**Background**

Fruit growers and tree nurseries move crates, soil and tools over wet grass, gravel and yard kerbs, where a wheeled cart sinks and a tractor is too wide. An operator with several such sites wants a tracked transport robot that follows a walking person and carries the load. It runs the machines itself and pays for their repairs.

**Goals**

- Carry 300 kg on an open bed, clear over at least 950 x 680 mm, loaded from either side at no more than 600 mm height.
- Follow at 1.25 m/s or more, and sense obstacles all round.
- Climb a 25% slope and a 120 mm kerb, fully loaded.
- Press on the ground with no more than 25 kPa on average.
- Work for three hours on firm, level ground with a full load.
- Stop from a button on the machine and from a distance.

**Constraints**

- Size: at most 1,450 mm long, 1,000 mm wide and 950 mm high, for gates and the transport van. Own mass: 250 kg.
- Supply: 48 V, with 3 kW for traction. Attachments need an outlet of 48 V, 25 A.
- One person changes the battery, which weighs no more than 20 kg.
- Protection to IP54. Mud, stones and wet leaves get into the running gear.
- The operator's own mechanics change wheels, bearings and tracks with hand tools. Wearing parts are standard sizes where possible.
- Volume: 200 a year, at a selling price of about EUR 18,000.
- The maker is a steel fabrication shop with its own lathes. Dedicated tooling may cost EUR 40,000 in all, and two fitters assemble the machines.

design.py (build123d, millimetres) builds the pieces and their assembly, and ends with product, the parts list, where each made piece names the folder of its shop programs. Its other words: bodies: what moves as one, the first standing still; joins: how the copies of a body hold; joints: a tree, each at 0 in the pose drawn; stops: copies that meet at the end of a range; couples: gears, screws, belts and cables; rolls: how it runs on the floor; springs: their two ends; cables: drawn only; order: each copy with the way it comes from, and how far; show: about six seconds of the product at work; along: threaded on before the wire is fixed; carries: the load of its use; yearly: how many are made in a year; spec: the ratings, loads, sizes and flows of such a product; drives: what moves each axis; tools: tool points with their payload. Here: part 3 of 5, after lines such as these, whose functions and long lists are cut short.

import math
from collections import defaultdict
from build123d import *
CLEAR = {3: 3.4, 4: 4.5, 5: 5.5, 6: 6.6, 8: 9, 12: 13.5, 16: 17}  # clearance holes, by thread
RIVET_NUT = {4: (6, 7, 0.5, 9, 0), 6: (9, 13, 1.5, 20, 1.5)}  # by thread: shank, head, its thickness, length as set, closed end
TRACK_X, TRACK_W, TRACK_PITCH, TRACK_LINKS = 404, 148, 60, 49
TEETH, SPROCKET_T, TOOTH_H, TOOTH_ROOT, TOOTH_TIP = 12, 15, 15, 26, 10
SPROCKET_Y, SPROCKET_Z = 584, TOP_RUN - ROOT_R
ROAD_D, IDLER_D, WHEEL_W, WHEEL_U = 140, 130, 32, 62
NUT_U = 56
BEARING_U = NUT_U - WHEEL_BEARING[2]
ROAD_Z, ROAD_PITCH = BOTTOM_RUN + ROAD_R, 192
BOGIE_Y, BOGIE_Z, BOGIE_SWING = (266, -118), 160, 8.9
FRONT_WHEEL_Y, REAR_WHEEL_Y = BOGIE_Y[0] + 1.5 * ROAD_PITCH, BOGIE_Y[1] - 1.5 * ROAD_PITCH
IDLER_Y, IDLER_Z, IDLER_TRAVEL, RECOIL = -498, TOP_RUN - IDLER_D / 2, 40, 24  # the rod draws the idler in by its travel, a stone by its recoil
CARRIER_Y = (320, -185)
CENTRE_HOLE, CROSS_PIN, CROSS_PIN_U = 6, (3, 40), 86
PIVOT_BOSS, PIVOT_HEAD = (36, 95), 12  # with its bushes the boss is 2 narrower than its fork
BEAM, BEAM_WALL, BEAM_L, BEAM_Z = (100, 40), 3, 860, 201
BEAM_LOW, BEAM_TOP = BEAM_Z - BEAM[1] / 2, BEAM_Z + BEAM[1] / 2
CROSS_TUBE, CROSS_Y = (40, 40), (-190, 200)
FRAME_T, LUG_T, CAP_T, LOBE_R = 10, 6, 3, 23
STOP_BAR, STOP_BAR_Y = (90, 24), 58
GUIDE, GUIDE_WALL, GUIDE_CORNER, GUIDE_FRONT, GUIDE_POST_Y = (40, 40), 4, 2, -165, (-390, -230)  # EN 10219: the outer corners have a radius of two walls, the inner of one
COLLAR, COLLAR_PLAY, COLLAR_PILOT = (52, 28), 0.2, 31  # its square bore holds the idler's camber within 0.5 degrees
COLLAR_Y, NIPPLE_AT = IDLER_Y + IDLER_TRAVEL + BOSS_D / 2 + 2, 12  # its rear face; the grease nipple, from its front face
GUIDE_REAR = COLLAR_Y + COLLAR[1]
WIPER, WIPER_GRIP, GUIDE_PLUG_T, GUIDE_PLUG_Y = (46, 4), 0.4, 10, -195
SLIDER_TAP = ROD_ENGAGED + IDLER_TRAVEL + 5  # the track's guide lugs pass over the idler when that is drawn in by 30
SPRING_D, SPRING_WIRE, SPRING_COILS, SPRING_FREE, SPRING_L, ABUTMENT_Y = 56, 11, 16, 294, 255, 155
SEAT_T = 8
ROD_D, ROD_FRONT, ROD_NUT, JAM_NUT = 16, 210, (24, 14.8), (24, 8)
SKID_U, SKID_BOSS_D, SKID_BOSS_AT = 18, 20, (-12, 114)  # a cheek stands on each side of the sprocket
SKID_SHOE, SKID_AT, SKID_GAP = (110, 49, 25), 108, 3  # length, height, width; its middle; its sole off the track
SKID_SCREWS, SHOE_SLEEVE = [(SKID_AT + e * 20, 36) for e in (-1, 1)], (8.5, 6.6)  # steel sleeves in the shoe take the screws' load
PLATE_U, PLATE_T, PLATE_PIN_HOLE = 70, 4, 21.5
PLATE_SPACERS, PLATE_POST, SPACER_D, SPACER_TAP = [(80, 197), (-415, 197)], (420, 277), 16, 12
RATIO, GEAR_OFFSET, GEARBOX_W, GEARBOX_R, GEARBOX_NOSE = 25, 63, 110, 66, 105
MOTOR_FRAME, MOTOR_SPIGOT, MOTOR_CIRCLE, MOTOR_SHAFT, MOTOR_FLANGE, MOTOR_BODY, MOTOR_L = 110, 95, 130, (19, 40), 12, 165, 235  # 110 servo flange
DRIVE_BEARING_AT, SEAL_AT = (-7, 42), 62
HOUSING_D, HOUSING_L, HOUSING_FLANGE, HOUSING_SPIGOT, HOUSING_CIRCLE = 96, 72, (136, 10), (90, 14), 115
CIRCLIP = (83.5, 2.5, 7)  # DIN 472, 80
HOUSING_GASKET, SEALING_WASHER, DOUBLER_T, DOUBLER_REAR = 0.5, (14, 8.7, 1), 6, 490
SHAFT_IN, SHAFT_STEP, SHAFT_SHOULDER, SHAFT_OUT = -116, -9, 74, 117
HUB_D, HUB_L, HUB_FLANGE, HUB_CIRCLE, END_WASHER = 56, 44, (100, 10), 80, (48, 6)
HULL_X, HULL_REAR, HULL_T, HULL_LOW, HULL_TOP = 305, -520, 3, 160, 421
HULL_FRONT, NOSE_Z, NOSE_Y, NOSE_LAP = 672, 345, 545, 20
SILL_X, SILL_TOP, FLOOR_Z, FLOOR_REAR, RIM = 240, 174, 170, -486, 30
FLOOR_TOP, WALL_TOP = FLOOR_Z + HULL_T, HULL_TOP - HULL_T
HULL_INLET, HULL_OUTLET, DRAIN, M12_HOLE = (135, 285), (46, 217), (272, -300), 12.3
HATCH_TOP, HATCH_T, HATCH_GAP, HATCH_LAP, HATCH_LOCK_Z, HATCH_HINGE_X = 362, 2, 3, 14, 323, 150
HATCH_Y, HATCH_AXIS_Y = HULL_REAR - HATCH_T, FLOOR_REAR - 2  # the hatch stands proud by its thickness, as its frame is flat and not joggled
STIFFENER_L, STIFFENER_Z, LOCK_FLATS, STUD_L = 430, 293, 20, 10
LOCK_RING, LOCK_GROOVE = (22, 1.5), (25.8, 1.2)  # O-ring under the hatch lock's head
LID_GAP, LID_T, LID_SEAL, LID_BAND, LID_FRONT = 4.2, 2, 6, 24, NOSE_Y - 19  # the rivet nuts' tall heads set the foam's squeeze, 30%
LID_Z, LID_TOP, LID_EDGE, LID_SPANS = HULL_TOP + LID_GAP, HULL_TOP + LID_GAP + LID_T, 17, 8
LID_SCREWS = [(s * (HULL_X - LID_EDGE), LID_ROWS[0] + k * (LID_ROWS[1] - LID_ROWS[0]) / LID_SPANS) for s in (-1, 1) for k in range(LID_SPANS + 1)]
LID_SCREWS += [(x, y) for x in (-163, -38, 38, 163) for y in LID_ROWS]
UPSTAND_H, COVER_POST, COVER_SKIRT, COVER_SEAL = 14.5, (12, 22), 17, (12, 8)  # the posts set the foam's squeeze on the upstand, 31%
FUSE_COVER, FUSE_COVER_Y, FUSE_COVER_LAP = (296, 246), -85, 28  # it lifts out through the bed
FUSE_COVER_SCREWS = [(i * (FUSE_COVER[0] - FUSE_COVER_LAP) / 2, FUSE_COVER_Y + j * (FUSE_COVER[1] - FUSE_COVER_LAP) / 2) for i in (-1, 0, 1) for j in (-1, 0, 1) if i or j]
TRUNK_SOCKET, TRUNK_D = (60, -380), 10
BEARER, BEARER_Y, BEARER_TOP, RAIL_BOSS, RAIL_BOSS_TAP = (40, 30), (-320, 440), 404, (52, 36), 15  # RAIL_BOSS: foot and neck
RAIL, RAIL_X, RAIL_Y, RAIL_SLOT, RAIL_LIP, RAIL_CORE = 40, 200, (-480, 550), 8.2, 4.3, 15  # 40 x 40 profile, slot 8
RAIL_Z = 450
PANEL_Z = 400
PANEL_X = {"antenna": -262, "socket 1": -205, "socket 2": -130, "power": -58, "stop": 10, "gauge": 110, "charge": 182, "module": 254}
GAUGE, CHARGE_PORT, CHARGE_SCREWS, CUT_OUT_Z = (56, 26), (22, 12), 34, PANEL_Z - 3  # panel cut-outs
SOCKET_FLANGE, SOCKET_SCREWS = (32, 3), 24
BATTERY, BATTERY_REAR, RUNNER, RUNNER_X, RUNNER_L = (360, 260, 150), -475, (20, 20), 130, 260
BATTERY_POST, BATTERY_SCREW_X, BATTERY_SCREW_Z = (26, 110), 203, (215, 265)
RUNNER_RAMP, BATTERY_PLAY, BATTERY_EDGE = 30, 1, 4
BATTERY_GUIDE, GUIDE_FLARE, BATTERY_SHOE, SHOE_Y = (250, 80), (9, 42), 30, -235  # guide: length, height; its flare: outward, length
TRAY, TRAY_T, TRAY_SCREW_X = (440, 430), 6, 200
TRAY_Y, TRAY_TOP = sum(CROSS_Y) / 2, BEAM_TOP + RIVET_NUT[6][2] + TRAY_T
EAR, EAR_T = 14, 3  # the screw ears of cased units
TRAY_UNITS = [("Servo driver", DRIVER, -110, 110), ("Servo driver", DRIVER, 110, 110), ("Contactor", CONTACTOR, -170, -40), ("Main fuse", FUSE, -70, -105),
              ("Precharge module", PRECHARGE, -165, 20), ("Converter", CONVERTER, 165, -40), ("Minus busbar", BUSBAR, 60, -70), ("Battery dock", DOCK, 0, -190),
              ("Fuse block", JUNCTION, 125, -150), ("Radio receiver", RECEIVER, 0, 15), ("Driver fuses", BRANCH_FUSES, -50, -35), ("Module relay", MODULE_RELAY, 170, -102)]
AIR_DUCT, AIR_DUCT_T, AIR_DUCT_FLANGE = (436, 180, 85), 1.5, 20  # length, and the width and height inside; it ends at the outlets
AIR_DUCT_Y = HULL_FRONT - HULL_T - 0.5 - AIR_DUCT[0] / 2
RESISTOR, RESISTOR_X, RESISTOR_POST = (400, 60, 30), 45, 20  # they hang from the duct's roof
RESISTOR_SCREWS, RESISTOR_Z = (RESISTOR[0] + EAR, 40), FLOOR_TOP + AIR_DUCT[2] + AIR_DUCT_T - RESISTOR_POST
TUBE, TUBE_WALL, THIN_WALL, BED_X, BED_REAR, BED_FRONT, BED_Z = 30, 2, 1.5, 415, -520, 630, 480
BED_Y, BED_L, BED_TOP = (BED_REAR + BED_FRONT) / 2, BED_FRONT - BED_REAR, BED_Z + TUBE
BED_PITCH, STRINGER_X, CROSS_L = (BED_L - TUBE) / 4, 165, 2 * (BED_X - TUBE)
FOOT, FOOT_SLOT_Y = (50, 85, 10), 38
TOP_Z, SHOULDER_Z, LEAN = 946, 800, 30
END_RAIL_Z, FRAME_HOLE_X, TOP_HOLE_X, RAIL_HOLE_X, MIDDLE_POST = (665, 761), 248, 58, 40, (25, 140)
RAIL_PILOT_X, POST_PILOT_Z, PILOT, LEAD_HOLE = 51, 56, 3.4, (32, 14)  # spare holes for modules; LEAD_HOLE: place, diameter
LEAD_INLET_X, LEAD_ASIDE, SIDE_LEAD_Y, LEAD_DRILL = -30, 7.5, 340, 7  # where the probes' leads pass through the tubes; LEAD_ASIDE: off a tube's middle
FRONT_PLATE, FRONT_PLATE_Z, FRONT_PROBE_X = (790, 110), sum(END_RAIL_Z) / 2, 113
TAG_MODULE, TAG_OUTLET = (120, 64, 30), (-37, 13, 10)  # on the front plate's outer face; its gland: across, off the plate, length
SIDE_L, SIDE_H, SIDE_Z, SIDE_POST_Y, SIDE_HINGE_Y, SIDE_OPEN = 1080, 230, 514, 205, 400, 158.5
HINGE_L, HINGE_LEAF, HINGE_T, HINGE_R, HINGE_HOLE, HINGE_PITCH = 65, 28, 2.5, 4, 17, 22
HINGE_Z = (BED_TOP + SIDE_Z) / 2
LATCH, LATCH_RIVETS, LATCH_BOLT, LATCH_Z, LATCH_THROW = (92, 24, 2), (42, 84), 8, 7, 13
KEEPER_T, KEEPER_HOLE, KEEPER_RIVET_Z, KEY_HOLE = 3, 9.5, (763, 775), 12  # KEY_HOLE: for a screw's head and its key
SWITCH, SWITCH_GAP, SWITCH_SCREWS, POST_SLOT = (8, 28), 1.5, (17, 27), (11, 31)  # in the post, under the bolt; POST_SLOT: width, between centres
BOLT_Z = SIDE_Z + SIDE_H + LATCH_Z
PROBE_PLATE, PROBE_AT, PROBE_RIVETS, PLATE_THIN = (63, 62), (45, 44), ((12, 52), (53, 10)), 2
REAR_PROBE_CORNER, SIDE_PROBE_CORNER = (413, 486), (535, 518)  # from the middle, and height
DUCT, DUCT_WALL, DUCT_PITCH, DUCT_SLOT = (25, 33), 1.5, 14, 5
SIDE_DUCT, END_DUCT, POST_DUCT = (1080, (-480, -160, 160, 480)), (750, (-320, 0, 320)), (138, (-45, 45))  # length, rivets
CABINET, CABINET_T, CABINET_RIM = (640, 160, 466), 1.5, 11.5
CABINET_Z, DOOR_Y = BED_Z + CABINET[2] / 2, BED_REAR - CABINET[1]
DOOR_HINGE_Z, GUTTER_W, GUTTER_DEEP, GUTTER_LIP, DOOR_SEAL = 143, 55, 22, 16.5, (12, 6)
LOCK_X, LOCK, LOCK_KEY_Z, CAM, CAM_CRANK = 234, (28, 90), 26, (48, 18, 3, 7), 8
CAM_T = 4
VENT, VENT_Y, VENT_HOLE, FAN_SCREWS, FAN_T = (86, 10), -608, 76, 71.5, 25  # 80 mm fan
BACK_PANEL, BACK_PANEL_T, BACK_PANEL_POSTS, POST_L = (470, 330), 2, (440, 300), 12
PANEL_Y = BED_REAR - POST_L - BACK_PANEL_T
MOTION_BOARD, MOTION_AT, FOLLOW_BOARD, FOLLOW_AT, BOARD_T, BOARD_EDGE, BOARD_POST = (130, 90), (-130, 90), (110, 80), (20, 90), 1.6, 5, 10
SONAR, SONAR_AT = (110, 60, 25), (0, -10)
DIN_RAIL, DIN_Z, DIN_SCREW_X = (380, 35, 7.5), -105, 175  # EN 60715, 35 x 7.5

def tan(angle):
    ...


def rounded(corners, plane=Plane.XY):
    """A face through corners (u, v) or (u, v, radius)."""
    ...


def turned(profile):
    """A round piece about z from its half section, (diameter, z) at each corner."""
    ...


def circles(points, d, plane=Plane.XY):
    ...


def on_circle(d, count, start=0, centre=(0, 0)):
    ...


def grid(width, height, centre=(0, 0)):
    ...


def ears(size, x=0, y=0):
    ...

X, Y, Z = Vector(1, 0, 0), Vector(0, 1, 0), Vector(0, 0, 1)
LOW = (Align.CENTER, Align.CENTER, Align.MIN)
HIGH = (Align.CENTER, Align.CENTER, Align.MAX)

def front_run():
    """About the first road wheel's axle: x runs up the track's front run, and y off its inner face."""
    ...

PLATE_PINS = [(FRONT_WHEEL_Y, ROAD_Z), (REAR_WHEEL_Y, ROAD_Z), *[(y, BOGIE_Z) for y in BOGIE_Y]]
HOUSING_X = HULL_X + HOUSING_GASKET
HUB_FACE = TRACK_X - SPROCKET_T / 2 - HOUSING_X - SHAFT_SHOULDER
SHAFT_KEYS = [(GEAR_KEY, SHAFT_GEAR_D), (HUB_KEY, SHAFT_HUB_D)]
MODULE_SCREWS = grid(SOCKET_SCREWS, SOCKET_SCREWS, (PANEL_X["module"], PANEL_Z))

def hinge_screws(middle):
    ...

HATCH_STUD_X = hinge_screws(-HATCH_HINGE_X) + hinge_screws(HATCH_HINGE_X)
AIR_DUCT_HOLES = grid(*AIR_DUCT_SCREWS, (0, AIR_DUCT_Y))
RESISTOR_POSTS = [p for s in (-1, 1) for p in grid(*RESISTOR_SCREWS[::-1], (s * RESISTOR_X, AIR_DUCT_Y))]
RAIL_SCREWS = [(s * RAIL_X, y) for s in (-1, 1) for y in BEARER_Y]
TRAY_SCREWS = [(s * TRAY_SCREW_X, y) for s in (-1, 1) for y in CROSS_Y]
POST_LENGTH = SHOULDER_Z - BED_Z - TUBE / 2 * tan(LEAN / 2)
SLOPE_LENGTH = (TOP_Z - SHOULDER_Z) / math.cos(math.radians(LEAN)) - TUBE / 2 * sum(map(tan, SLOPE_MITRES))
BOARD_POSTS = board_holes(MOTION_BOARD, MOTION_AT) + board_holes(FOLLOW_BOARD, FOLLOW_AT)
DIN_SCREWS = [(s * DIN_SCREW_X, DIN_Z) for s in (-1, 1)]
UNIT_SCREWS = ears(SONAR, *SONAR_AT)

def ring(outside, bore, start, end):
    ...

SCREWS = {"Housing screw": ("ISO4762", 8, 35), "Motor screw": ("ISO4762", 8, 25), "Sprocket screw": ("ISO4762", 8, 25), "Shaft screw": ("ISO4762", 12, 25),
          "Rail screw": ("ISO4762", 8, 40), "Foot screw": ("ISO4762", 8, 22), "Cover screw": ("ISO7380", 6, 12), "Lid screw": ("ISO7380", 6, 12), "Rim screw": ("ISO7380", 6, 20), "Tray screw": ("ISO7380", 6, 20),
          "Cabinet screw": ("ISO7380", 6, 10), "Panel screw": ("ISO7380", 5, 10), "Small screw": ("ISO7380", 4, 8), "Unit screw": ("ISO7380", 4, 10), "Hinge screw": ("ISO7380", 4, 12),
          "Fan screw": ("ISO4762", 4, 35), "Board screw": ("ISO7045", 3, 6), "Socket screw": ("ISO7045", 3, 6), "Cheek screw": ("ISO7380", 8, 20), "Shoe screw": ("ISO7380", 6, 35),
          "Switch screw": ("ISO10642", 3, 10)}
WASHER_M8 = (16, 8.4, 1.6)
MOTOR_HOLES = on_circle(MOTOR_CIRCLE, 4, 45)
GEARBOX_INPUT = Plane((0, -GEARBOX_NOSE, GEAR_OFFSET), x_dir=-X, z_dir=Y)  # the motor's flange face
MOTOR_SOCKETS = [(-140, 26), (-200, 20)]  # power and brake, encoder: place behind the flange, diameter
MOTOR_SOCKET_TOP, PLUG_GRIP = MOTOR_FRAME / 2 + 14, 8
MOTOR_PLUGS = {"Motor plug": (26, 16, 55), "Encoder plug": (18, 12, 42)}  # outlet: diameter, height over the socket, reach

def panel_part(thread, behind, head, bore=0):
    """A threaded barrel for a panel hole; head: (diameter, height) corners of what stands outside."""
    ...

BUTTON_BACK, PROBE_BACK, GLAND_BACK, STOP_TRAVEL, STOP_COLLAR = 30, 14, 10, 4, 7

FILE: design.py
def make_gauge():
    width, height = GAUGE[0] - 0.4, GAUGE[1] - 0.4
    with BuildPart() as part:
        Box(width + 7, height + 6, 2, align=LOW)
        with Locations((0, 0, 2)):
            Box(width - 8, height - 10, 0.6, align=HIGH, mode=Mode.SUBTRACT)
        Box(width, height, 24, align=HIGH)
        extrude(rounded([(-width / 2, -HULL_T - 6), (width / 2, -HULL_T - 6), (width / 2 + 0.7, -HULL_T), (-width / 2 - 0.7, -HULL_T)], Plane.XZ), 4, both=True)
    return part.part


def make_charge_port():
    with BuildPart() as part:
        with BuildSketch():
            RectangleRounded(CHARGE_SCREWS + 9, CHARGE_PORT[1] + 8, 4)
            with GridLocations(CHARGE_SCREWS, 0, 2, 1):
                Circle(CLEAR[3] / 2, mode=Mode.SUBTRACT)
        extrude(amount=2.5)
        Box(CHARGE_PORT[0] - 0.4, CHARGE_PORT[1] - 0.4, 18, align=HIGH)
        with BuildSketch():
            RectangleRounded(CHARGE_PORT[0] + 3, CHARGE_PORT[1] + 3, 3)  # its rubber cap, and the cap's strap
        extrude(amount=10)
        extrude(rounded([(-9, 0.5), (-21, 0.5, 4), (-21, 9, 4), (-7, 9), (-7, 7.5), (-19.5, 7.5, 2.5), (-19.5, 2, 2.5), (-9, 2)], Plane.YZ), 4, both=True)
    return part.part


HATCH_LOCK_L, DOOR_LOCK_L = HATCH_T + 2 * HULL_T + CAM_CRANK, GUTTER_DEEP + CABINET_T + CAM_CRANK


def make_hatch_lock():
    """Two flats keep it from turning in the hatch."""
    with BuildPart() as part:
        add(panel_part(22, HATCH_LOCK_L - 0.2, [(28, 0), (28, 2), (24, 4), (14.1, 4), (14.1, 2)], 12.1))
        add(ring(LOCK_GROOVE[0], LOCK_RING[0], 0, LOCK_GROOVE[1]), mode=Mode.SUBTRACT)
        with GridLocations(LOCK_FLATS + 4, 0, 2, 1):
            Box(4, LOCK_FLATS, HATCH_LOCK_L, align=HIGH, mode=Mode.SUBTRACT)
    return part.part


def o_ring(bore, cord):
    with BuildPart() as part:
        Torus((bore + cord) / 2, cord / 2)
    return part.part


def make_door_lock():
    """About its key; the handle lies flush in the escutcheon below."""
    with BuildPart() as part:
        with BuildSketch():
            with Locations((0, -LOCK_KEY_Z)):
                SlotOverall(LOCK[1], LOCK[0], rotation=90)
        extrude(amount=6)
        fillet(part.edges().group_by(Axis.Z)[-1], 2.5)
        with BuildSketch(Plane.XY.offset(6)):
            with Locations((0, -LOCK_KEY_Z - 12)):
                RectangleRounded(22, 48, 6)
                RectangleRounded(20, 46, 5, mode=Mode.SUBTRACT)
        extrude(amount=-1, mode=Mode.SUBTRACT)
        Cylinder(11, DOOR_LOCK_L - 0.2, align=HIGH)
        extrude(circles([(0, -2 * LOCK_KEY_Z)], 6), -4)
        Hole(6.05)
        extrude(circles([(0, 0)], 14.1, Plane.XY.offset(2)), 4, mode=Mode.SUBTRACT)
    return part.part


def lock_plug(length, top, keyway):
    with BuildPart() as part:
        add(turned([(0, top), (14, top), (14, 2), (12, 2), (12, -length), (0, -length)]))
        with Locations((0, 0, -length)):
            Box(8, 8, CAM_T - 0.1, align=HIGH)
        with Locations((0, 0, top)):
            Box(*keyway, align=HIGH, mode=Mode.SUBTRACT)
        extrude(circles([(0, 0)], 5, Plane.XY.offset(-length - CAM_T)), 13, mode=Mode.SUBTRACT)
    return part.part

def lock_cam(length, width, rise, run):
    """Along x; the face z = 0 lies on the plug's shoulder."""
    t = CAM_T
    with BuildPart() as part:
        extrude(rounded([(-9, 0), (-9, -t), (17, -t), (23, CAM_CRANK - t), (length, CAM_CRANK - t), (length, CAM_CRANK), (21.5, CAM_CRANK), (15.5, 0)], Plane.XZ), width / 2, both=True)
        ramp = [(width / 2, CAM_CRANK - rise), (width / 2 - run, CAM_CRANK)]  # it draws the door onto its seal
        extrude(rounded([(width / 2, -t), *ramp, *[(-u, v) for u, v in ramp[::-1]], (-width / 2, -t)], Plane.YZ), length, both=True, mode=Mode.INTERSECT)
        Box(8.05, 8.05, t, align=HIGH, mode=Mode.SUBTRACT)
    return part.part


FAN_HOLES = grid(FAN_SCREWS, FAN_SCREWS)


def make_vent():
    size, depth = VENT
    pitch = (size - 5) / 9
    with BuildPart() as part:
        with BuildSketch():
            RectangleRounded(size, size, 3)
        extrude(amount=depth - 2)
        with Locations((0, 0, 1.5)):
            Box(size - 5, size - 5, depth, align=LOW, mode=Mode.SUBTRACT)
        Hole(VENT_HOLE / 2)
        with BuildSketch(Plane.YZ):
            with GridLocations(pitch, 0, 9, 1):
                Polygon((4.5, 2.5), (4.5, 5), (-2, depth), (-4.5, depth), (-4.5, depth - 1), align=None)
        extrude(amount=size / 2 - 1, both=True)
        extrude(circles(FAN_HOLES, 8), depth)
        extrude(circles(FAN_HOLES, 4), depth - 0.8, mode=Mode.SUBTRACT)
    return part.part


def make_fan():
    with BuildPart() as part:
        with BuildSketch():
            RectangleRounded(80, 80, 4)
            Circle(VENT_HOLE / 2, mode=Mode.SUBTRACT)
            Circle(16)
            with PolarLocations(27, 4):
                Rectangle(24, 2)
            with Locations(*FAN_HOLES):
                Circle(CLEAR[4] / 2, mode=Mode.SUBTRACT)
        extrude(amount=FAN_T)
    return part.part


def make_din_rail():
    length, width, height = DIN_RAIL
    half = [(13.5, 0), (13.5, height - 1), (width / 2, height - 1), (width / 2, height), (12.5, height), (12.5, 1)]
    with BuildPart() as part:
        extrude(rounded(half + [(-u, v) for u, v in half[::-1]], Plane.YZ), length / 2, both=True)
        extrude(circles([(x, 0) for x, _ in DIN_SCREWS], CLEAR[4]), 1, mode=Mode.SUBTRACT)
    return part.part


DIN_UNITS = {"Terminal row": ((130, 50, 42), 80), "Stop relay": ((23, 80, 70), -30), "Logic converter": ((35, 80, 56), -90)}  # size, place along the rail


def din_unit(name, poles=1):
    (length, width, height), (_, rail, top) = DIN_UNITS[name][0], DIN_RAIL
    foot = [(rail / 2 - 0.7, top - 3), (rail / 2 - 0.7, top - 1), (rail / 2, top - 1), (rail / 2, top)]
    side = [(width / 2, top - 3), (width / 2, height - 12), (width / 2 - 10, height - 12), (width / 2 - 10, height)]
    with BuildPart() as part:
        extrude(rounded(foot[::-1] + side + [(-u, v) for u, v in (foot[::-1] + side)[::-1]], Plane.YZ), length / 2, both=True)
        if poles > 1:
            with Locations((0, 0, height)):
                with GridLocations(length / poles, 0, poles - 1, 1):
                    Box(0.6, width, 2, align=HIGH, mode=Mode.SUBTRACT)
    return part.part


# Layout: where each copy stands, what it moves with, how it is joined, and when it goes in
PLACES, BODIES = defaultdict(list), defaultdict(list, chassis=[])
JOINS, JOINTS, STOPS, COUPLES, SPRINGS, DRIVES = [], [], [], [], [], []
SIDES = {-1: "left", 1: "right"}


def place(piece, point=(0, 0, 0), z=Z, x=None, body="chassis"):
    """Adds a copy with its own z and x along the given ways, and returns its name."""
    PLACES[piece].append(Location(Plane(Vector(point), x_dir=x or (Y if abs(z.X) > 0.9 else X), z_dir=z)))
    BODIES[body].append(f"{piece}-{len(PLACES[piece])}")
    return BODIES[body][-1]


def copies(piece, shape):
    return [where * shape for where in PLACES[piece]]


def nearest(piece, point):
    distances = [(where.position - Vector(point)).length for where in PLACES[piece]]
    return f"{piece}-{1 + distances.index(min(distances))}"


def put(names, *moves):
    """A step of the order; the moves lead from the place outward."""
    step = {"put": [names] if isinstance(names, str) else list(names)}
    if len(moves) == 1:
        step.update({"from": tuple(moves[0].normalized()), "travel": moves[0].length})
    elif moves:
        step["path"] = [tuple(move) for move in moves]
    return step


def group(name, steps, *moves):
    return [{"group": name, "steps": steps}, put("@" + name, *moves)]


def join(how, name, *others):
    JOINS.extend([name, other, how] for other in others)
    return name


def weld(name, *others):
    """MIG in a jig; TIG on the cabinet's thin sheet and the aluminium lid."""
    return join("weld", name, *others)


def screws(piece, points, out, body="chassis", then=()):
    return put([place(piece, point, out, body=body) for point in points], out * (SCREWS[piece][2] + 2), *then)


def rivets(piece, points, out, held, into, body="chassis"):
    """Blind rivets through a copy, each into the nearest copy of its piece."""
    return put([join("stake", place(piece, point, out, body=body), held, nearest(wall, point)) for point, wall in zip(points, into)], out * 12)


def rivet_nuts(piece, points, walls, out=Z, body="chassis"):
    return put([join("stake", place(piece, point, out, body=body), wall) for point, wall in zip(points, walls)], out * 22)


def grommet(piece, point, out, wall, body="chassis"):
    return put(join("snap", place(piece, point, out, body=body), wall), out * 6)


def joint(name, kind, on, point, axis, **more):
    JOINTS.append({"name": name, "type": kind, "on": on, "moves": name, "at": tuple(point), "axis": tuple(axis), **more})


def on_track(s, u, y, z):
    return Vector(s * (TRACK_X + u), y, z)


def on_run(s, u, along, off):
    return on_track(s, u, FRONT_WHEEL_Y, ROAD_Z) + front_run().from_local_coords((along, off))


def panel_mount(piece, point, out, wall, nut_piece="Panel nut M22", body="chassis", reach=34, also=(), then=(), behind=()):
    """A part through a panel, with its nut behind; then, behind: the rest of the part's way out, and of the nut's."""
    part = place(piece, point, out, X if abs(out.X) < 0.9 and out.Y <= 0 else None, body)
    return part, [put([part, *also], out * reach, *then), put(place(nut_piece, Vector(point) - out * wall, -out, body=body), -out * reach, *behind)]


def track_frame(s):
    """The welded beam of one track, with all that carries its wheels."""
    out = X * s
    beam = place("Track beam", on_track(s, 0, 0, BEAM_Z), x=Y)
    caps = [weld(place("Beam cap", on_track(s, 0, e * BEAM_L / 2, BEAM_Z), Y * e), beam) for e in (-1, 1)]
    steps = [put(beam), put(caps[0], -Y * 20), put(caps[1], Y * 20)]
    for piece, y, z, way in (("Front hanger", FRONT_WHEEL_Y, ROAD_Z, -Z), ("Rear hanger", REAR_WHEEL_Y, ROAD_Z, -Z), ("Carrier post", CARRIER_Y[0], IDLER_Z, Z)):
        plate = weld(place(piece, on_track(s, 0, y, z)), beam, *caps[1:] * (piece == "Front hanger"))
        steps += [put(plate, way * 50), put(weld(place("Axle boss", on_track(s, -BEARING_U, y, z), out), plate), out * 90)]
    steps.append(put(weld(place("Skid boss", on_run(s, 0, *SKID_BOSS_AT), X), f"Front hanger-{1 + (s > 0)}"), out * 30))
    steps.append(put(weld(place("Abutment", on_track(s, 0, ABUTMENT_Y + FRAME_T, IDLER_Z), -Y), beam, plate), Z * 80))
    steps.append(put(weld(place("Plate post", on_track(s, PLATE_U, *PLATE_POST), out), plate), out * 20))
    for e in (-1, 1):
        lugs = [place("Outer lug" if e > 0 else "Pivot lug", on_track(s, e * BEAM[0] / 2, y, BOGIE_Z), out * e, Y * s * e) for y in BOGIE_Y]
        steps.append(put([weld(lug, beam) for lug in lugs], out * e * 20))
    steps.append(put([weld(place("Stop bar", on_track(s, 0, y + e * STOP_BAR_Y, BEAM_LOW), -Z), beam) for y in BOGIE_Y for e in (-1, 1)], -Z * 45))
    steps.append(put([weld(place("Plate spacer", on_track(s, PLATE_U, *p), out), beam) for p in PLATE_SPACERS], out * 20))
    posts = [weld(place("Guide post", on_track(s, 0, y, (BEAM_TOP + IDLER_Z - GUIDE[1] / 2) / 2), -out, Z), beam) for y in GUIDE_POST_Y]
    guide = weld(place("Idler guide", on_track(s, 0, (GUIDE_REAR + GUIDE_FRONT) / 2, IDLER_Z), x=Y), *posts)
    collar = weld(place("Guide collar", on_track(s, 0, GUIDE_REAR, IDLER_Z), -Y), guide)
    steps += [put(posts, Z * 20), *group(f"{SIDES[s]} idler guide", [put(guide), put(collar, -Y * 20)], Z * 50)]
    steps += [put(weld(place(piece, on_track(s, 0, CARRIER_Y[1], IDLER_Z), way), guide), way * 20) for piece, way in (("Outer stub", out), ("Inner stub", -out))]
    return beam, steps


def hinge_studs(sheet, y, z, body="chassis"):
    return put([join("press", place("Hinge stud", (x, y, z), -Z, body=body), sheet) for x in HATCH_STUD_X], Z * 12)


def unit_studs(sheet, points, way):
    return put([join("press", place("Unit stud", point, way), sheet) for point in points], -way * 12)


def hull():
    floor = place("Hull floor", (0, 0, FLOOR_Z))
    left = weld(place("Left hull side"), floor)
    tubes = [weld(place("Cross tube", (0, y, BEAM_Z)), left) for y in CROSS_Y]
    bearers = {y: weld(place("Lid bearer", (0, y, BEARER_TOP - BEARER[1] / 2)), left) for y in BEARER_Y}
    right = weld(place("Right hull side"), floor, *tubes, *bearers.values())
    steps = [put(floor), hinge_studs(floor, HATCH_AXIS_Y + HINGE_HOLE, FLOOR_TOP)]
    steps += [put(left, -X * 20), put(tubes, X * 80), put(bearers.values(), X * 40), put(right, X * 130)]
    steps.append(put([weld(place("Rail boss", (x, y, BEARER_TOP)), bearers[y]) for x, y in RAIL_SCREWS], Z * 30))
    doublers = [weld(place("Doubler", (s * (HULL_X - HULL_T - DOUBLER_T / 2), 0, 0)), side) for s, side in zip(SIDES, (left, right))]
    steps.append(put(doublers, Y * 190))
    runner_y = BATTERY_REAR + (RUNNER_L + RUNNER[1] / 2 / tan(RUNNER_RAMP)) / 2
    steps.append(put([weld(place("Battery runner", (s * RUNNER_X, runner_y, FLOOR_TOP + RUNNER[1] / 2), x=Y), floor) for s in SIDES], Z * 30))
    guides = [weld(place("Battery guide", (0, 0, FLOOR_TOP + BATTERY_GUIDE[1] / 2), Z * s, X * s), floor) for s in SIDES]
    steps += [put(guides, Z * 30), put(weld(place("Battery shoe", (0, SHOE_Y, 0)), floor, *guides), Z * 100)]
    steps.append(put([weld(place("Battery post", (s * BATTERY_SCREW_X, BATTERY_REAR + LUG_T, FLOOR_TOP), -Y), floor) for s in SIDES], Z * 30))
    frame = weld(place("Hatch frame"), floor, left, right)
    rear, nose = weld(place("Rear wall"), left, right, frame), weld(place("Hull nose"), left, right, floor, *doublers)
    rim = weld(place("Hull rim", (0, 0, WALL_TOP)), left, right, rear, nose)
    steps += [put(frame, -Y * 50), put(rear, -Y * 50), put(nose, Y * 180), put(rim, Z * 20)]
    for s, side in SIDES.items():
        beam, beam_steps = track_frame(s)
        weld(beam, *tubes)
        steps += group(f"{side} track frame", beam_steps, X * s * 40)
    steps += [rivet_nuts("Rim rivet nut", [(*p, HULL_TOP) for p in LID_SCREWS], [rim] * len(LID_SCREWS)), rivet_nuts("Hull rivet nut", [(*p, BEAM_TOP) for p in TRAY_SCREWS], tubes * 2)]
    return group("hull", steps)


def air_duct():
    """It is built with its resistors on the bench, goes down between the motors and forward, and is screwed from below."""
    hood, roof = place("Air duct", (0, 0, FLOOR_TOP)), RESISTOR_Z + RESISTOR_POST
    steps = [put(hood), put([join("press", place("Resistor standoff", (*p, roof), -Z), hood) for p in RESISTOR_POSTS], Z * 25),
             put([join("press", place("Panel clinch nut", (*p, FLOOR_TOP + AIR_DUCT_T)), hood) for p in AIR_DUCT_HOLES], Z * 10),
             put([place("Brake resistor", (s * RESISTOR_X, AIR_DUCT_Y, RESISTOR_Z), -Z, Y) for s in SIDES], -Z * 70), screws("Panel screw", [(*p, RESISTOR_Z - EAR_T) for p in RESISTOR_POSTS], -Z)]
    return group("air duct", steps, Z * 55, -Y * 260, Z * 200) + [screws("Small screw", [(*p, FLOOR_Z) for p in AIR_DUCT_HOLES], -Z)]


def hull_airways():
    """Two fans blow in through the nose, along the motors and onto the drivers; the air leaves through the duct, and the outlets' louvres turn it under the hull. Each sill has a drain."""
    steps, way_out = [], [-Y * 270, Z * 220]
    inlets, outlets = [[Vector(s * x, HULL_FRONT, z) for s in SIDES] for x, z in (HULL_INLET, HULL_OUTLET)]
    inside = lambda wall, depth: [wall + Vector(u, -depth, v) for u, v in FAN_HOLES]
    for wall in outlets:
        steps += [put(place("Outlet vent", wall, Y, -X), Y * 15), screws("Unit screw", inside(wall, HULL_T), -Y, then=[-Y * 270, Z * 260])]
    steps += air_duct()
    for wall in inlets:
        steps += [put(place("Vent", wall, Y, -X), Y * 15), put(place("Hull fan", wall - Y * HULL_T, -Y), *way_out), screws("Fan screw", inside(wall, HULL_T + FAN_T), -Y, then=way_out)]
    for s in SIDES:
        steps += panel_mount("Drain plug", (s * DRAIN[0], DRAIN[1], HULL_LOW), -Z, HULL_T, "Panel nut M12", reach=12, behind=[Z * 100, Y * 60, -X * s * 60, Z * 160])[1]
    return steps


def gearmotor(s):
    """Motor and gearbox go down between the bearers, forward, and out to the wall; then the shaft comes in from outside."""
    side, out = SIDES[s], X * s
    sprocket, rotor = f"{side} sprocket", f"{side} rotor"
    centre = Vector(s * (HULL_X - HULL_T - DOUBLER_T - GEARBOX_W / 2), SPROCKET_Y, SPROCKET_Z)
    flange = centre + GEARBOX_INPUT.origin
    gearbox = [place("Gearbox case", centre), place("Gearbox output", centre, out, Z, sprocket), place("Gearbox input", flange, Y, -X, rotor)]
    motor = [place("Motor stator", flange, Y, -X), place("Motor rotor", flange, Y, -X, rotor)]
    steps = group(f"{side} gearmotor", [put(gearbox), put(motor, -Y * 50), screws("Motor screw", [flange + Vector(u, -MOTOR_FLANGE, v) for u, v in MOTOR_HOLES], -Y)], -out * 40, -Y * 245, Z * 270)
    along = lambda z, u=0, v=0: Vector(s * (HOUSING_X + z), SPROCKET_Y + u, SPROCKET_Z + v)
    on_shaft = lambda piece, z, body=sprocket, v=0: place(piece, along(z, 0, v), out, Z, body)
    shaft, housing = on_shaft("Drive shaft", 0), on_shaft("Drive housing", 0, "chassis")
    bearings = [(join("press", on_shaft("Drive bearing inner ring", z), shaft), on_shaft("Drive bearing outer ring", z, "chassis")) for z in DRIVE_BEARING_AT]
    keys = [join("press", on_shaft(piece, size[3], v=d / 2 - size[4]), shaft) for piece, (size, d) in zip(("Gearbox key", "Hub key"), SHAFT_KEYS)]
    inside = [put(shaft), put(bearings[0], -out * 130), put(bearings[1], out * 80), put(housing, out * 140),
              put(join("snap", on_shaft("Drive circlip", DRIVE_BEARING_AT[0] - CIRCLIP[1], "chassis"), housing), -out * 115),
              put(join("press", on_shaft("Shaft seal", SEAL_AT, "chassis"), housing), out * 60), put(keys, Z * 10), put(on_shaft("Housing gasket", -HOUSING_GASKET, "chassis"), -out * 120)]
    steps += group(f"{side} drive housing", inside, out * 130)
    seats = [along(HOUSING_FLANGE[1], *p) for p in on_circle(HOUSING_CIRCLE, 6)]
    steps += [put([place("Sealing washer", p, out) for p in seats], out * 10), screws("Housing screw", [p + out * SEALING_WASHER[2] for p in seats], out)]
    face = SHAFT_SHOULDER + HUB_FACE
    hub, teeth = on_shaft("Sprocket hub", SHAFT_SHOULDER), on_shaft("Sprocket", face)
    steps += [put(hub, out * 50), put(teeth, out * 40), screws("Sprocket screw", [along(face + SPROCKET_T, *p) for p in on_circle(HUB_CIRCLE, 6)], out, sprocket),
              put(on_shaft("End washer", SHAFT_SHOULDER + HUB_L), out * 10), screws("Shaft screw", [along(SHAFT_SHOULDER + HUB_L + END_WASHER[1])], out, sprocket)]
    steps.append(put([place(piece, flange + Vector(0, y, MOTOR_SOCKET_TOP), x=-out) for piece, (y, _) in zip(MOTOR_PLUGS, MOTOR_SOCKETS)], Z * 80))
    joint(sprocket, "hinge", "chassis", on_track(s, 0, SPROCKET_Y, SPROCKET_Z), -X)
    joint(rotor, "hinge", "chassis", flange, Y)
    COUPLES.append({"follows": rotor, "drive": sprocket, "ratio": RATIO, "between": [gearbox[2], gearbox[1]], "unit": True})
    # 4.8 N m rated and 14.3 peak at 3000 rpm, through 25:1 at 90%; the driver limits the peak
    DRIVES.append({"joint": sprocket, "by": motor, "rated": 107, "peak": 300, "speed": 720, "brake": True})
    return steps


def disc(s, e, name, piece, y, z, on, *moves):
    """One disc of a wheel with its bearing; e is 1 outboard and -1 inboard."""
    body, out = f"{SIDES[s]} {name} {'outer' if e > 0 else 'inner'}", X * s * e
    wheel_copy, seat = place(piece, on_track(s, e * WHEEL_U, y, z), out, -Y, body), on_track(s, e * BEARING_U, y, z)
    rings = [place("Wheel bearing inner ring", seat, out, body=on), join("press", place("Wheel bearing outer ring", seat, out, body=body), wheel_copy)]
    clip = join("snap", place("Wheel circlip", on_track(s, e * NUT_U, y, z), out, body=body), wheel_copy)
    joint(body, "hinge", on, seat, -X)
    COUPLES.append({"follows": body, "drive": f"{SIDES[s]} sprocket", "between": [wheel_copy, f"Sprocket-{1 + (s > 0)}"], "belt": f"Track-{1 + (s > 0)}"})
    return group(body, [put(wheel_copy), put(rings, out * 25), put(clip, out * 10)], *moves)


def outer_nut(s, y, z, on, free=True):
    """The outer sleeve; and its nut."""
    out = X * s
    return [put(place("Outer sleeve", on_track(s, NUT_U, y, z), out, body=on), out * 45)] + ([put(place("Lock nut", on_track(s, PLATE_U, y, z), out, body=on), out * 30)] if free else [])


def axle(s, y, z, on):
    out = X * s
    return [put(place("Axle", on_track(s, 0, y, z), out, Z, on), out * 170), put(place("Lock nut", on_track(s, -NUT_U, y, z), -out, body=on), -out * 14)]


def wheel_pair(s, name, piece, y, z, on, way, free=True):
    """The inner disc is held beside its boss, and the axle goes through both discs from outside."""
    return [*disc(s, -1, name, piece, y, z, on, -X * s * 14, way * 150), *disc(s, 1, name, piece, y, z, on, X * s * 40), *axle(s, y, z, on), *outer_nut(s, y, z, on, free)]


def bogie(s, k):
    y, out = BOGIE_Y[k], X * s
    name = f"{SIDES[s]} {('front', 'rear')[k]} bogie"
    rocker = place("Rocker", on_track(s, 0, y, BOGIE_Z), body=name)
    pivot = weld(place("Pivot boss", on_track(s, -PIVOT_BOSS[1] / 2, y, BOGIE_Z), out, body=name), rocker)
    axles = [y + ROAD_PITCH / 2, y - ROAD_PITCH / 2]
    steps = [put(rocker), put(pivot, Z * 30), put([weld(place("Axle boss", on_track(s, -BEARING_U, v, ROAD_Z), out, body=name), rocker) for v in axles], out * 90)]
    steps += [put(join("press", place("Bush", on_track(s, e * PIVOT_BOSS[1] / 2, y, BOGIE_Z), out * e, body=name), pivot), out * e * 25) for e in (-1, 1)]
    for i, v in enumerate(axles):
        steps += wheel_pair(s, f"road wheel {2 + 2 * k + i}", "Road wheel", v, ROAD_Z, name, -Z)
    joint(name, "hinge", "chassis", on_track(s, 0, y, BOGIE_Z), X, range=[-BOGIE_SWING, BOGIE_SWING])
    STOPS.extend({"joint": name, "at": e * BOGIE_SWING, "between": [rocker, nearest("Stop bar", on_track(s, 0, y + e * STOP_BAR_Y, BEAM_LOW))]} for e in (-1, 1))
    return [*group(name, steps, -Z * 70), put(place("Pivot sleeve", on_track(s, PLATE_U, y, BOGIE_Z), -out), out * 125), *axle(s, y, BOGIE_Z, "chassis")]


def tensioner(s):
    """The spring is preloaded between two pairs of locked nuts, and gives way to a stone until its guides meet.
    Turned by its front nuts, the rod sets the track's tension; the spring's 4 kN on the nuts' faces keeps it set."""
    name, along = f"{SIDES[s]} tensioner", lambda y: on_track(s, 0, y, IDLER_Z)
    seat = ABUTMENT_Y - SPRING_L - 2 * SEAT_T
    guides, spring = [place("Spring guide", along(seat), Y, body=name), place("Spring guide", along(ABUTMENT_Y), -Y)], place("Recoil spring", along(seat + SEAT_T), Y)
    slider, stop = place("Slider", along(IDLER_Y), x=Y, body=name), place("Rod nut", along(ABUTMENT_Y + FRAME_T), Y, body=name)
    sleeves = {e: join("glue", place("Idler sleeve", on_track(s, e * BEARING_U, IDLER_Y, IDLER_Z), -X * s * e, body=name), slider) for e in (-1, 1)}
    rod = [put(slider), *[put(sleeve, X * s * e * 20) for e, sleeve in sleeves.items()], put(place("Tension rod", along(ROD_FRONT), Y, body=name), Y * SLIDER_TAP)]
    steps = [put(join("glue", place("Slider wiper", along(COLLAR_Y), Y), f"Guide collar-{1 + (s > 0)}"), -Y * 10),
             put(join("glue", place("Guide plug", along(GUIDE_PLUG_Y), Y), f"Idler guide-{1 + (s > 0)}"), Y * 40),
             put(place("Grease nipple", along(GUIDE_REAR - NIPPLE_AT) + Z * COLLAR[0] / 2, x=X * s), Z * 10)]
    # The rod comes through the plug, and is screwed on through the two nuts behind the spring
    nuts = [put(place(piece, along(y), -Y, body=name), -Y * 20) for piece, y in (("Rod nut", seat), ("Jam nut", seat - ROD_NUT[1]))]
    steps += [*group(f"{SIDES[s]} recoil spring", [put(guides[0]), put(spring, Y * 130), put(guides[1], Y * 130), *nuts], Z * 70), *group(f"{SIDES[s]} slider", rod, -Y * 670), put(stop, Y * 65)]
    steps.append(put(place("Jam nut", along(ABUTMENT_Y + FRAME_T + ROD_NUT[1]), Y, body=name), Y * 50))
    joint(name, "slide", "chassis", along(IDLER_Y), Y, range=[0, RECOIL])
    STOPS.extend([{"joint": name, "at": 0, "between": [stop, f"Abutment-{1 + (s > 0)}"]}, {"joint": name, "at": RECOIL, "between": guides}])
    SPRINGS.append({"copy": spring, "from": [name, tuple(along(seat + SEAT_T))], "to": ["chassis", tuple(along(ABUTMENT_Y - SEAT_T))]})
    return [*steps, *wheel_pair(s, "idler", "Idler wheel", IDLER_Y, IDLER_Z, name, Z)]


def skid(s, e):
    """One cheek with its shoe; e is 1 outboard and -1 inboard."""
    out, up, face = X * s * e, front_run().x_dir, SKID_U + LUG_T + SKID_SHOE[2]
    cheek, shoe = place("Skid cheek", on_run(s, e * (SKID_U + LUG_T / 2), 0, 0), X, up), place("Skid shoe", on_run(s, e * face, SKID_AT, SKID_GAP), out, up * s * e)
    seats = [on_run(s, e * face, *p) for p in SKID_SCREWS]
    steps = [put(cheek), put(shoe, out * 10), put([place("Shoe sleeve", p, -out) for p in seats], out * 30), screws("Shoe screw", seats, out)]
    return [*group(f"{SIDES[s]} {'outer' if e > 0 else 'inner'} skid", steps, out * 20, -Z * 130), screws("Cheek screw", [on_run(s, e * (SKID_U + LUG_T), *SKID_BOSS_AT)], out)]


def running_gear(s):
    out = X * s
    steps = skid(s, -1) + skid(s, 1) + wheel_pair(s, "road wheel 1", "Road wheel", FRONT_WHEEL_Y, ROAD_Z, "chassis", -Z, False) + bogie(s, 0) + bogie(s, 1)
    steps += wheel_pair(s, "road wheel 6", "Road wheel", REAR_WHEEL_Y, ROAD_Z, "chassis", -Z, False) + tensioner(s)
    steps += wheel_pair(s, "front carrier", "Idler wheel", CARRIER_Y[0], IDLER_Z, "chassis", Z)
    steps += disc(s, -1, "rear carrier", "Idler wheel", CARRIER_Y[1], IDLER_Z, "chassis", -out * (WHEEL_W + 1), Z * 210)
    steps.append(put(join("snap", place("Stub circlip", on_track(s, -NUT_U, CARRIER_Y[1], IDLER_Z), -out), f"Inner stub-{1 + (s > 0)}"), -out * 15, Z * 160))
    steps += disc(s, 1, "rear carrier", "Idler wheel", CARRIER_Y[1], IDLER_Z, "chassis", out * 70) + outer_nut(s, CARRIER_Y[1], IDLER_Z, "chassis")
    steps.append({"put": [place("Track", on_track(s, 0, 0, 0))], "in_place": "wound"})
    face = PLATE_U + PLATE_T
    steps += [put(place("Side plate", on_track(s, PLATE_U + PLATE_T / 2, 0, 0)), out * 30), screws("Cover screw", [on_track(s, face, *p) for p in PLATE_SPACERS + [PLATE_POST]], out),
              put([place("Lock nut", on_track(s, face, *p), out) for p in PLATE_PINS], out * 25)]
    return steps + [put(join("press", place("Cross pin", on_track(s, CROSS_PIN_U, *p)), nearest("Axle", on_track(s, 0, *p))), Z * 35) for p in PLATE_PINS]


def stop_button(name, point, wall, on):
    head = place("Stop mushroom", point, -Y, body=name)
    switch, steps = panel_mount("Stop switch", point, -Y, wall, body=on, also=[head])
    joint(name, "slide", on, point, Y, range=[0, STOP_TRAVEL])
    return steps


def lock(piece, cam_piece, name, point, wall, length, way, on, turn):
    """A quarter-turn lock whose cam points the given way when shut."""
    plug, root = place(f"{piece} plug", point, -Y, body=name), Vector(point) + Y * length
    _, steps = panel_mount(piece, point, -Y, wall, body=on, reach=length + 5, also=[plug])
    cam = place(cam_piece, root, -Y, way, name)
    joint(name, "hinge", on, point, Y * turn, range=[0, 90], holds_by=[plug, f"{piece}-1"])
    return cam, [*steps, put(cam, Y * 12), put(place("Cam washer", root + Y * CAM_T, Y, body=name), Y * 5), screws("Panel screw", [root + Y * (CAM_T + 1)], Y, name)]


def hull_electrics():
    units = [place(piece, (x, y, TRAY_TOP)) for piece, _, x, y in TRAY_UNITS]
    tray = [put(place("Driver tray", (0, 0, TRAY_TOP - TRAY_T))), put(units, Z * 20), screws("Unit screw", [(*p, TRAY_TOP + EAR_T) for _, size, x, y in TRAY_UNITS for p in ears(size, x, y)], Z)]
    steps = group("driver tray", tray, Z * 220) + [screws("Tray screw", [(*p, TRAY_TOP) for p in TRAY_SCREWS], Z)]
    spot = lambda name, z=PANEL_Z: Vector(PANEL_X[name], HULL_REAR, z)
    for name, piece, nut_piece in (("antenna", "Radio antenna", "Panel nut M12"), ("socket 1", "Capped socket", "Panel nut M16"), ("socket 2", "Capped socket", "Panel nut M16"),
                                   ("power", "Power button", "Panel nut M22")):
        steps += panel_mount(piece, spot(name), -Y, HULL_T, nut_piece)[1]
    steps += [put(place("Module socket", spot("module"), -Y), -Y * 25), screws("Socket screw", [(x, HULL_REAR - SOCKET_FLANGE[1], z) for x, z in MODULE_SCREWS], -Y)]
    steps += stop_button("hull stop", spot("stop"), HULL_T, "chassis")
    steps += [put(join("snap", place("Battery gauge", spot("gauge", CUT_OUT_Z), -Y), "Rear wall-1"), -Y * 30), put(place("Charge port", spot("charge", CUT_OUT_Z), -Y), -Y * 25),
              screws("Board screw", [spot("charge", CUT_OUT_Z) + Vector(s * CHARGE_SCREWS / 2, -2.5, 0) for s in SIDES], -Y)]
    return steps


def deck():
    lid, under = place("Hull lid", (0, 0, LID_Z)), LID_Z + COVER_POST[1]
    posts = [weld(place("Cover post", (*p, under)), lid) for p in FUSE_COVER_SCREWS]
    halves = [weld(place("Lid upstand", (0, FUSE_COVER_Y, LID_Z), x=X * e), lid) for e in (-1, 1)]
    fittings = [put(posts, Z * 20), *[put(half, Z * 20) for half in (weld(*halves), halves[1])], *panel_mount("Trunk socket", (*TRUNK_SOCKET, LID_TOP), Z, LID_T, reach=22)[1]]
    cover = place("Fuse cover", (0, 0, under + LID_T))
    steps = [put(place("Lid seal", (0, 0, HULL_TOP)), Z * 10), put([place("Boss seal", (*p, HULL_TOP)) for p in RAIL_SCREWS], Z * 10),
             *group("lid", [put(lid), *fittings], Z * 30), screws("Rim screw", [(*p, LID_TOP) for p in LID_SCREWS], Z),
             *group("fuse cover", [put(cover), put(join("glue", place("Fuse cover seal", (0, FUSE_COVER_Y, under), -Z), cover), -Z * 20)], Z * 30),
             screws("Lid screw", [(*p, under + LID_T) for p in FUSE_COVER_SCREWS], Z)]
    steps.append(put([place("Deck rail", (s * RAIL_X, RAIL_Y[0], RAIL_Z), x=Y) for s in SIDES], Z * 20))
    for e in (-1, 1):
        y = BED_Y + e * (BED_PITCH + FOOT_SLOT_Y)
        steps.append(put([place("Slot nut", (s * RAIL_X, y, RAIL_Z + RAIL / 2 - RAIL_LIP)) for s in SIDES], Y * e * 300))
    seats = [Vector(*p, RAIL_Z + RAIL_CORE / 2) for p in RAIL_SCREWS]
    return steps + [put([place("Rail washer", p) for p in seats], Z * 20), screws("Rail screw", [p + Z * WASHER_M8[2] for p in seats], Z)]


def post_piece(s, e):
    return "Left post" if s * e > 0 else "Right post"


def end_frame(e, rails):
    """e is -1 at the rear and 1 in front."""
    y, out = BED_Y + e * (BED_L - TUBE) / 2, Y * e
    posts = {s: weld(place(post_piece(s, e), (s * (BED_X - TUBE / 2), y, BED_Z + POST_LENGTH / 2), X * s, Z), rails[s], rails["end", e]) for s in SIDES}
    steps, below = [put(posts[s], X * s * 40) for s in SIDES], rails["end", e]
    middles, crossing = [], []
    for z in END_RAIL_Z:
        crossing.append(weld(place("End rail", (0, y, z)), *posts.values()))
    for z in (BED_TOP, END_RAIL_Z[1] + TUBE / 2):
        middles.append(place("Middle post", (0, y, z + MIDDLE_POST[1] / 2), -X, Z))
    weld(middles[0], below, crossing[0])
    weld(middles[1], crossing[1])
    slopes = []
    for s in SIDES:
        way = Vector(-s * math.sin(math.radians(LEAN)), 0, math.cos(math.radians(LEAN)))
        slopes.append(weld(place("Slope tube", Vector(s * (BED_X - TUBE / 2), y, BED_Z + POST_LENGTH) + way * (SLOPE_LENGTH / 2), Vector(s * way.Z, 0, abs(way.X)), way), posts[s]))
    top = weld(place("Top rail", (0, y, TOP_Z - TUBE / 2)), *slopes, middles[1])
    return steps + [put(crossing, out * 40), put(middles, out * 40), put(slopes, Z * 40), put(top, Z * 40)], crossing

def bed():
    rails = {s: place("Bed rail", (s * (BED_X - TUBE / 2), BED_Y, BED_Z + TUBE / 2), x=Y * s) for s in SIDES}
    members = [weld(place("Bed cross", (0, BED_Y + k * BED_PITCH, BED_Z + TUBE / 2)), *rails.values()) for k in (-1, 0, 1)]
    rails.update({("end", e): place("Bed end", (0, BED_Y + 2 * e * BED_PITCH, BED_Z + TUBE / 2), x=-X * e) for e in (-1, 1)})
    row = [rails["end", -1], *members, rails["end", 1]]
    stringers = {(s, k): weld(place("Bed stringer", (s * STRINGER_X, BED_Y + (k - 1.5) * BED_PITCH, BED_Z + TUBE / 2), x=Y), *row[k:k + 2]) for s in SIDES for k in range(4)}
    feet = [weld(place("Bed foot", (s * RAIL_X, BED_Y + e * BED_PITCH, BED_Z - FOOT[2]), x=X * e), row[2 + e]) for s in SIDES for e in (-1, 1)]
    steps = [put(rails[-1]), put(members, Z * 40), put(rails[1], X * 40), put(stringers.values(), Z * 40), put(row[0], -Y * 40), put(row[4], Y * 40), put(feet, -Z * 20)]
    for e in (-1, 1):
        more, crossing = end_frame(e, rails)
        steps += more
    plate = weld(place("Front plate", (0, BED_FRONT, FRONT_PLATE_Z), Y, -X), *crossing)
    steps += [put(plate, Y * 20), unit_studs(plate, [(x, BED_FRONT, z) for x, z in ears(TAG_MODULE, 0, FRONT_PLATE_Z)], Y)]
    return steps


def probe_plate(corner, along, out, rivet, tubes, body="chassis"):
    """A plate on a frame's corner, with its ultrasonic probe."""
    spot = lambda p: corner + along * p[0] + Z * p[1] + out * PLATE_THIN
    plate = place("Probe plate", corner + out * (PLATE_THIN / 2), along.cross(Z), along, body)
    return [put(plate, out * 10), rivets(rivet, map(spot, PROBE_RIVETS), out, plate, tubes, body), *panel_mount("Probe", spot(PROBE_AT), out, PLATE_THIN, body=body, reach=18)[1]]


def cable_duct(piece, size, point, along, out, on):
    name = place(piece, point, out, along)
    return [put(name, out * 10), rivets("Short rivet", [Vector(point) + along * x + out * DUCT_WALL for x in size[1]], out, name, [on] * len(size[1]))]


def keeper_piece(s, e):
    return "Keeper" if s * e > 0 else "Mirrored keeper"


def bed_fittings():
    face = BED_FRONT + PLATE_THIN
    steps = [put(place("Follow module", (0, face, FRONT_PLATE_Z), Y, -X), Y * 15), put([place("Unit nut", (x, face + EAR_T, z), Y) for x, z in ears(TAG_MODULE, 0, FRONT_PLATE_Z)], Y * 10)]
    for s in SIDES:
        point = Vector(s * (BED_X - TUBE), BED_REAR + TUBE / 2 + LEAD_ASIDE, REAR_PROBE_CORNER[1] + PROBE_AT[1])
        steps.append(grommet("Post grommet", point, -X * s, nearest(post_piece(s, -1), point)))
        steps += cable_duct("Side duct", SIDE_DUCT, (s * (BED_X - TUBE / 2), BED_Y, BED_Z), Y, -Z, "Bed rail")
        steps += cable_duct("End duct", END_DUCT, (0, BED_Y + 2 * s * BED_PITCH, BED_Z), X, -Z, "Bed end")
        steps += probe_plate(Vector(s * REAR_PROBE_CORNER[0], BED_REAR, REAR_PROBE_CORNER[1]), -X * s, -Y, "Plate rivet", (post_piece(s, -1), "Bed end"))
        steps += panel_mount("Probe", (s * FRONT_PROBE_X, BED_FRONT + PLATE_THIN, FRONT_PLATE_Z), Y, PLATE_THIN, reach=18)[1]
        for e in (-1, 1):
            x, y = s * (BED_X - TUBE / 2), BED_Y + e * (BED_L / 2 - TUBE)
            catch = place(keeper_piece(s, e), (x, y, BOLT_Z), -Y * e, X * e)
            switch = [put(catch), put(place("Side switch", (x, y, BOLT_Z), -Y * e, X * e), Y * e * 10), screws("Switch screw", [(x, y - e * KEEPER_T, BOLT_Z - z) for z in SWITCH_SCREWS], -Y * e)]
            steps += [*group(catch, switch, -Y * e * 15), rivets("Keeper rivet", [(x, y - e * KEEPER_T, z) for z in KEEPER_RIVET_Z], -Y * e, catch, [post_piece(s, e)] * 2)]
    for x, e in ((LEAD_INLET_X, -1), (LEAD_HOLE[0], 1)):
        point = Vector(x, BED_FRONT - TUBE / 2, END_RAIL_Z[0] + e * TUBE / 2)
        steps.append(grommet("Rail grommet", point, Z * e, nearest("End rail", point)))
    for z in (BED_TOP, END_RAIL_Z[1] + TUBE / 2):
        steps += cable_duct("Post duct", POST_DUCT, (-MIDDLE_POST[0] / 2, BED_FRONT - TUBE / 2, z + MIDDLE_POST[1] / 2), Z, -X, "Middle post")
    return steps


def butt_hinges(axes, face, moving, body):
    """Hinges on the given points of their axis; face: the way to what they are fixed on; moving: the way of the moving leaf."""
    leaves = [[place("Hinge fixed leaf", p, moving, face), place("Hinge moving leaf", p, moving, face, body)] for p in axes]
    holes = lambda way: [p + face * (HINGE_R - HINGE_T) + moving * (way * HINGE_HOLE) + moving.cross(face) * k for p in axes for k in hinge_screws(0)]
    return [put(pair, -face * 12) for pair in leaves], holes(1), holes(-1)


def drop_side(s):
    name, out, x = f"{SIDES[s]} drop side", X * s, s * (BED_X - TUBE / 2)
    bottom, top = [place(piece, (x, BED_Y, z), x=Y * s, body=name) for piece, z in (("Side bottom rail", SIDE_Z + TUBE / 2), ("Side top rail", SIDE_Z + SIDE_H - TUBE / 2))]
    posts = [weld(place(piece, (x, BED_Y + e * y, SIDE_Z + SIDE_H / 2), Y * e, Z, name), bottom, top) for piece, y in (("Side post", SIDE_POST_Y), ("Side end post", (SIDE_L - TUBE) / 2)) for e in (-1, 1)]
    steps, latches = [put(bottom), put(posts, Z * 40), put(top, Z * 40)], {}
    for e in (-1, 1):
        latch, mouth = f"{SIDES[s]} {'front' if e > 0 else 'rear'} latch", Vector(x, BED_Y + e * SIDE_L / 2, SIDE_Z + SIDE_H)
        parts = [place("Latch case", mouth, x=X * e, body=name), place("Latch bolt", mouth, x=X * e, body=latch)]
        joint(latch, "slide", name, mouth + Z * LATCH_Z, -Y * e, range=[0, LATCH_THROW])
        latches[latch] = parts, [mouth + Vector(0, -e * y, LATCH[2]) for y in LATCH_RIVETS], e
        steps += [grommet("Side grommet", (x - s * LEAD_ASIDE, BED_Y + e * (SIDE_PROBE_CORNER[0] - PROBE_AT[0]), SIDE_Z + TUBE), Z, bottom, name),
                  grommet("Side grommet", (s * BED_X, BED_Y + e * SIDE_LEAD_Y, SIDE_Z + TUBE / 2), out, bottom, name)]
        steps += probe_plate(Vector(s * BED_X, BED_Y + e * SIDE_PROBE_CORNER[0], SIDE_PROBE_CORNER[1]), -Y * e, out, "Short rivet", ("Side end post", "Side bottom rail"), name)
    axis = Vector(s * (BED_X + RIVET_NUT[4][2] + HINGE_R), BED_Y, HINGE_Z)
    hang, moving, fixed = butt_hinges([axis + Y * e * SIDE_HINGE_Y for e in (-1, 1)], -out, Z, name)
    on_tube = lambda holes: [(s * BED_X, p.Y, p.Z) for p in holes]
    steps += [rivet_nuts("Side rivet nut", on_tube(moving), [bottom] * len(moving), out, name), *hang, screws("Hinge screw", moving, out, name)]
    steps = [rivet_nuts("Bed rivet nut", on_tube(fixed), [nearest("Bed rail", axis)] * len(fixed), out), *group(name, steps, out * 60), screws("Hinge screw", fixed, out)]
    for parts, holes, e in latches.values():
        steps += [put(parts, -Y * e * 14, Z * 30), rivets("Short rivet", holes, Z, parts[0], ["Side top rail"] * 2, name)]
    catch = nearest(keeper_piece(s, 1), (x, BED_FRONT, BOLT_Z))
    joint(name, "hinge", "chassis", axis, Y * s, range=[0, SIDE_OPEN], after={latch: LATCH_THROW for latch in latches}, holds_by=[parts[1], catch])
    # Let down, the side lies on the rubber track, which its switches keep from running
    STOPS.extend([{"joint": name, "at": 0, "between": [top, catch]}, {"joint": name, "at": SIDE_OPEN, "between": [posts[0], f"Track-{1 + (s > 0)}"]}])
    return steps


def on_panel(x, z, height=0):
    return Vector(x, PANEL_Y - height, CABINET_Z + z)


def back_panel():
    steps = [put(place("Back panel", on_panel(0, 0, -BACK_PANEL_T), -Y))]
    steps.append(put([join("press", place("Board standoff", on_panel(*p, -BACK_PANEL_T), -Y), "Back panel-1") for p in BOARD_POSTS], Y * 15))
    steps.append(put([join("press", place("Panel clinch nut", on_panel(*p, -BACK_PANEL_T), Y), "Back panel-1") for p in DIN_SCREWS + UNIT_SCREWS], Y * 10))
    height = BOARD_POST - BACK_PANEL_T
    steps += [put([place("Motion board", on_panel(*MOTION_AT, height), -Y), place("Follow board", on_panel(*FOLLOW_AT, height), -Y)], -Y * 10),
              screws("Board screw", [on_panel(*p, height + BOARD_T) for p in BOARD_POSTS], -Y), put(place("Sonar controller", on_panel(*SONAR_AT), -Y), -Y * 10),
              screws("Small screw", [on_panel(*p, EAR_T) for p in UNIT_SCREWS], -Y)]
    rail = place("DIN rail", on_panel(0, DIN_Z), -Y)
    steps += [put(rail, -Y * 10), screws("Small screw", [on_panel(*p, 1) for p in DIN_SCREWS], -Y)]
    return steps + [put(join("clamp", place(piece, on_panel(x, DIN_Z), -Y), rail), -X * 350) for piece, (_, x) in DIN_UNITS.items()]
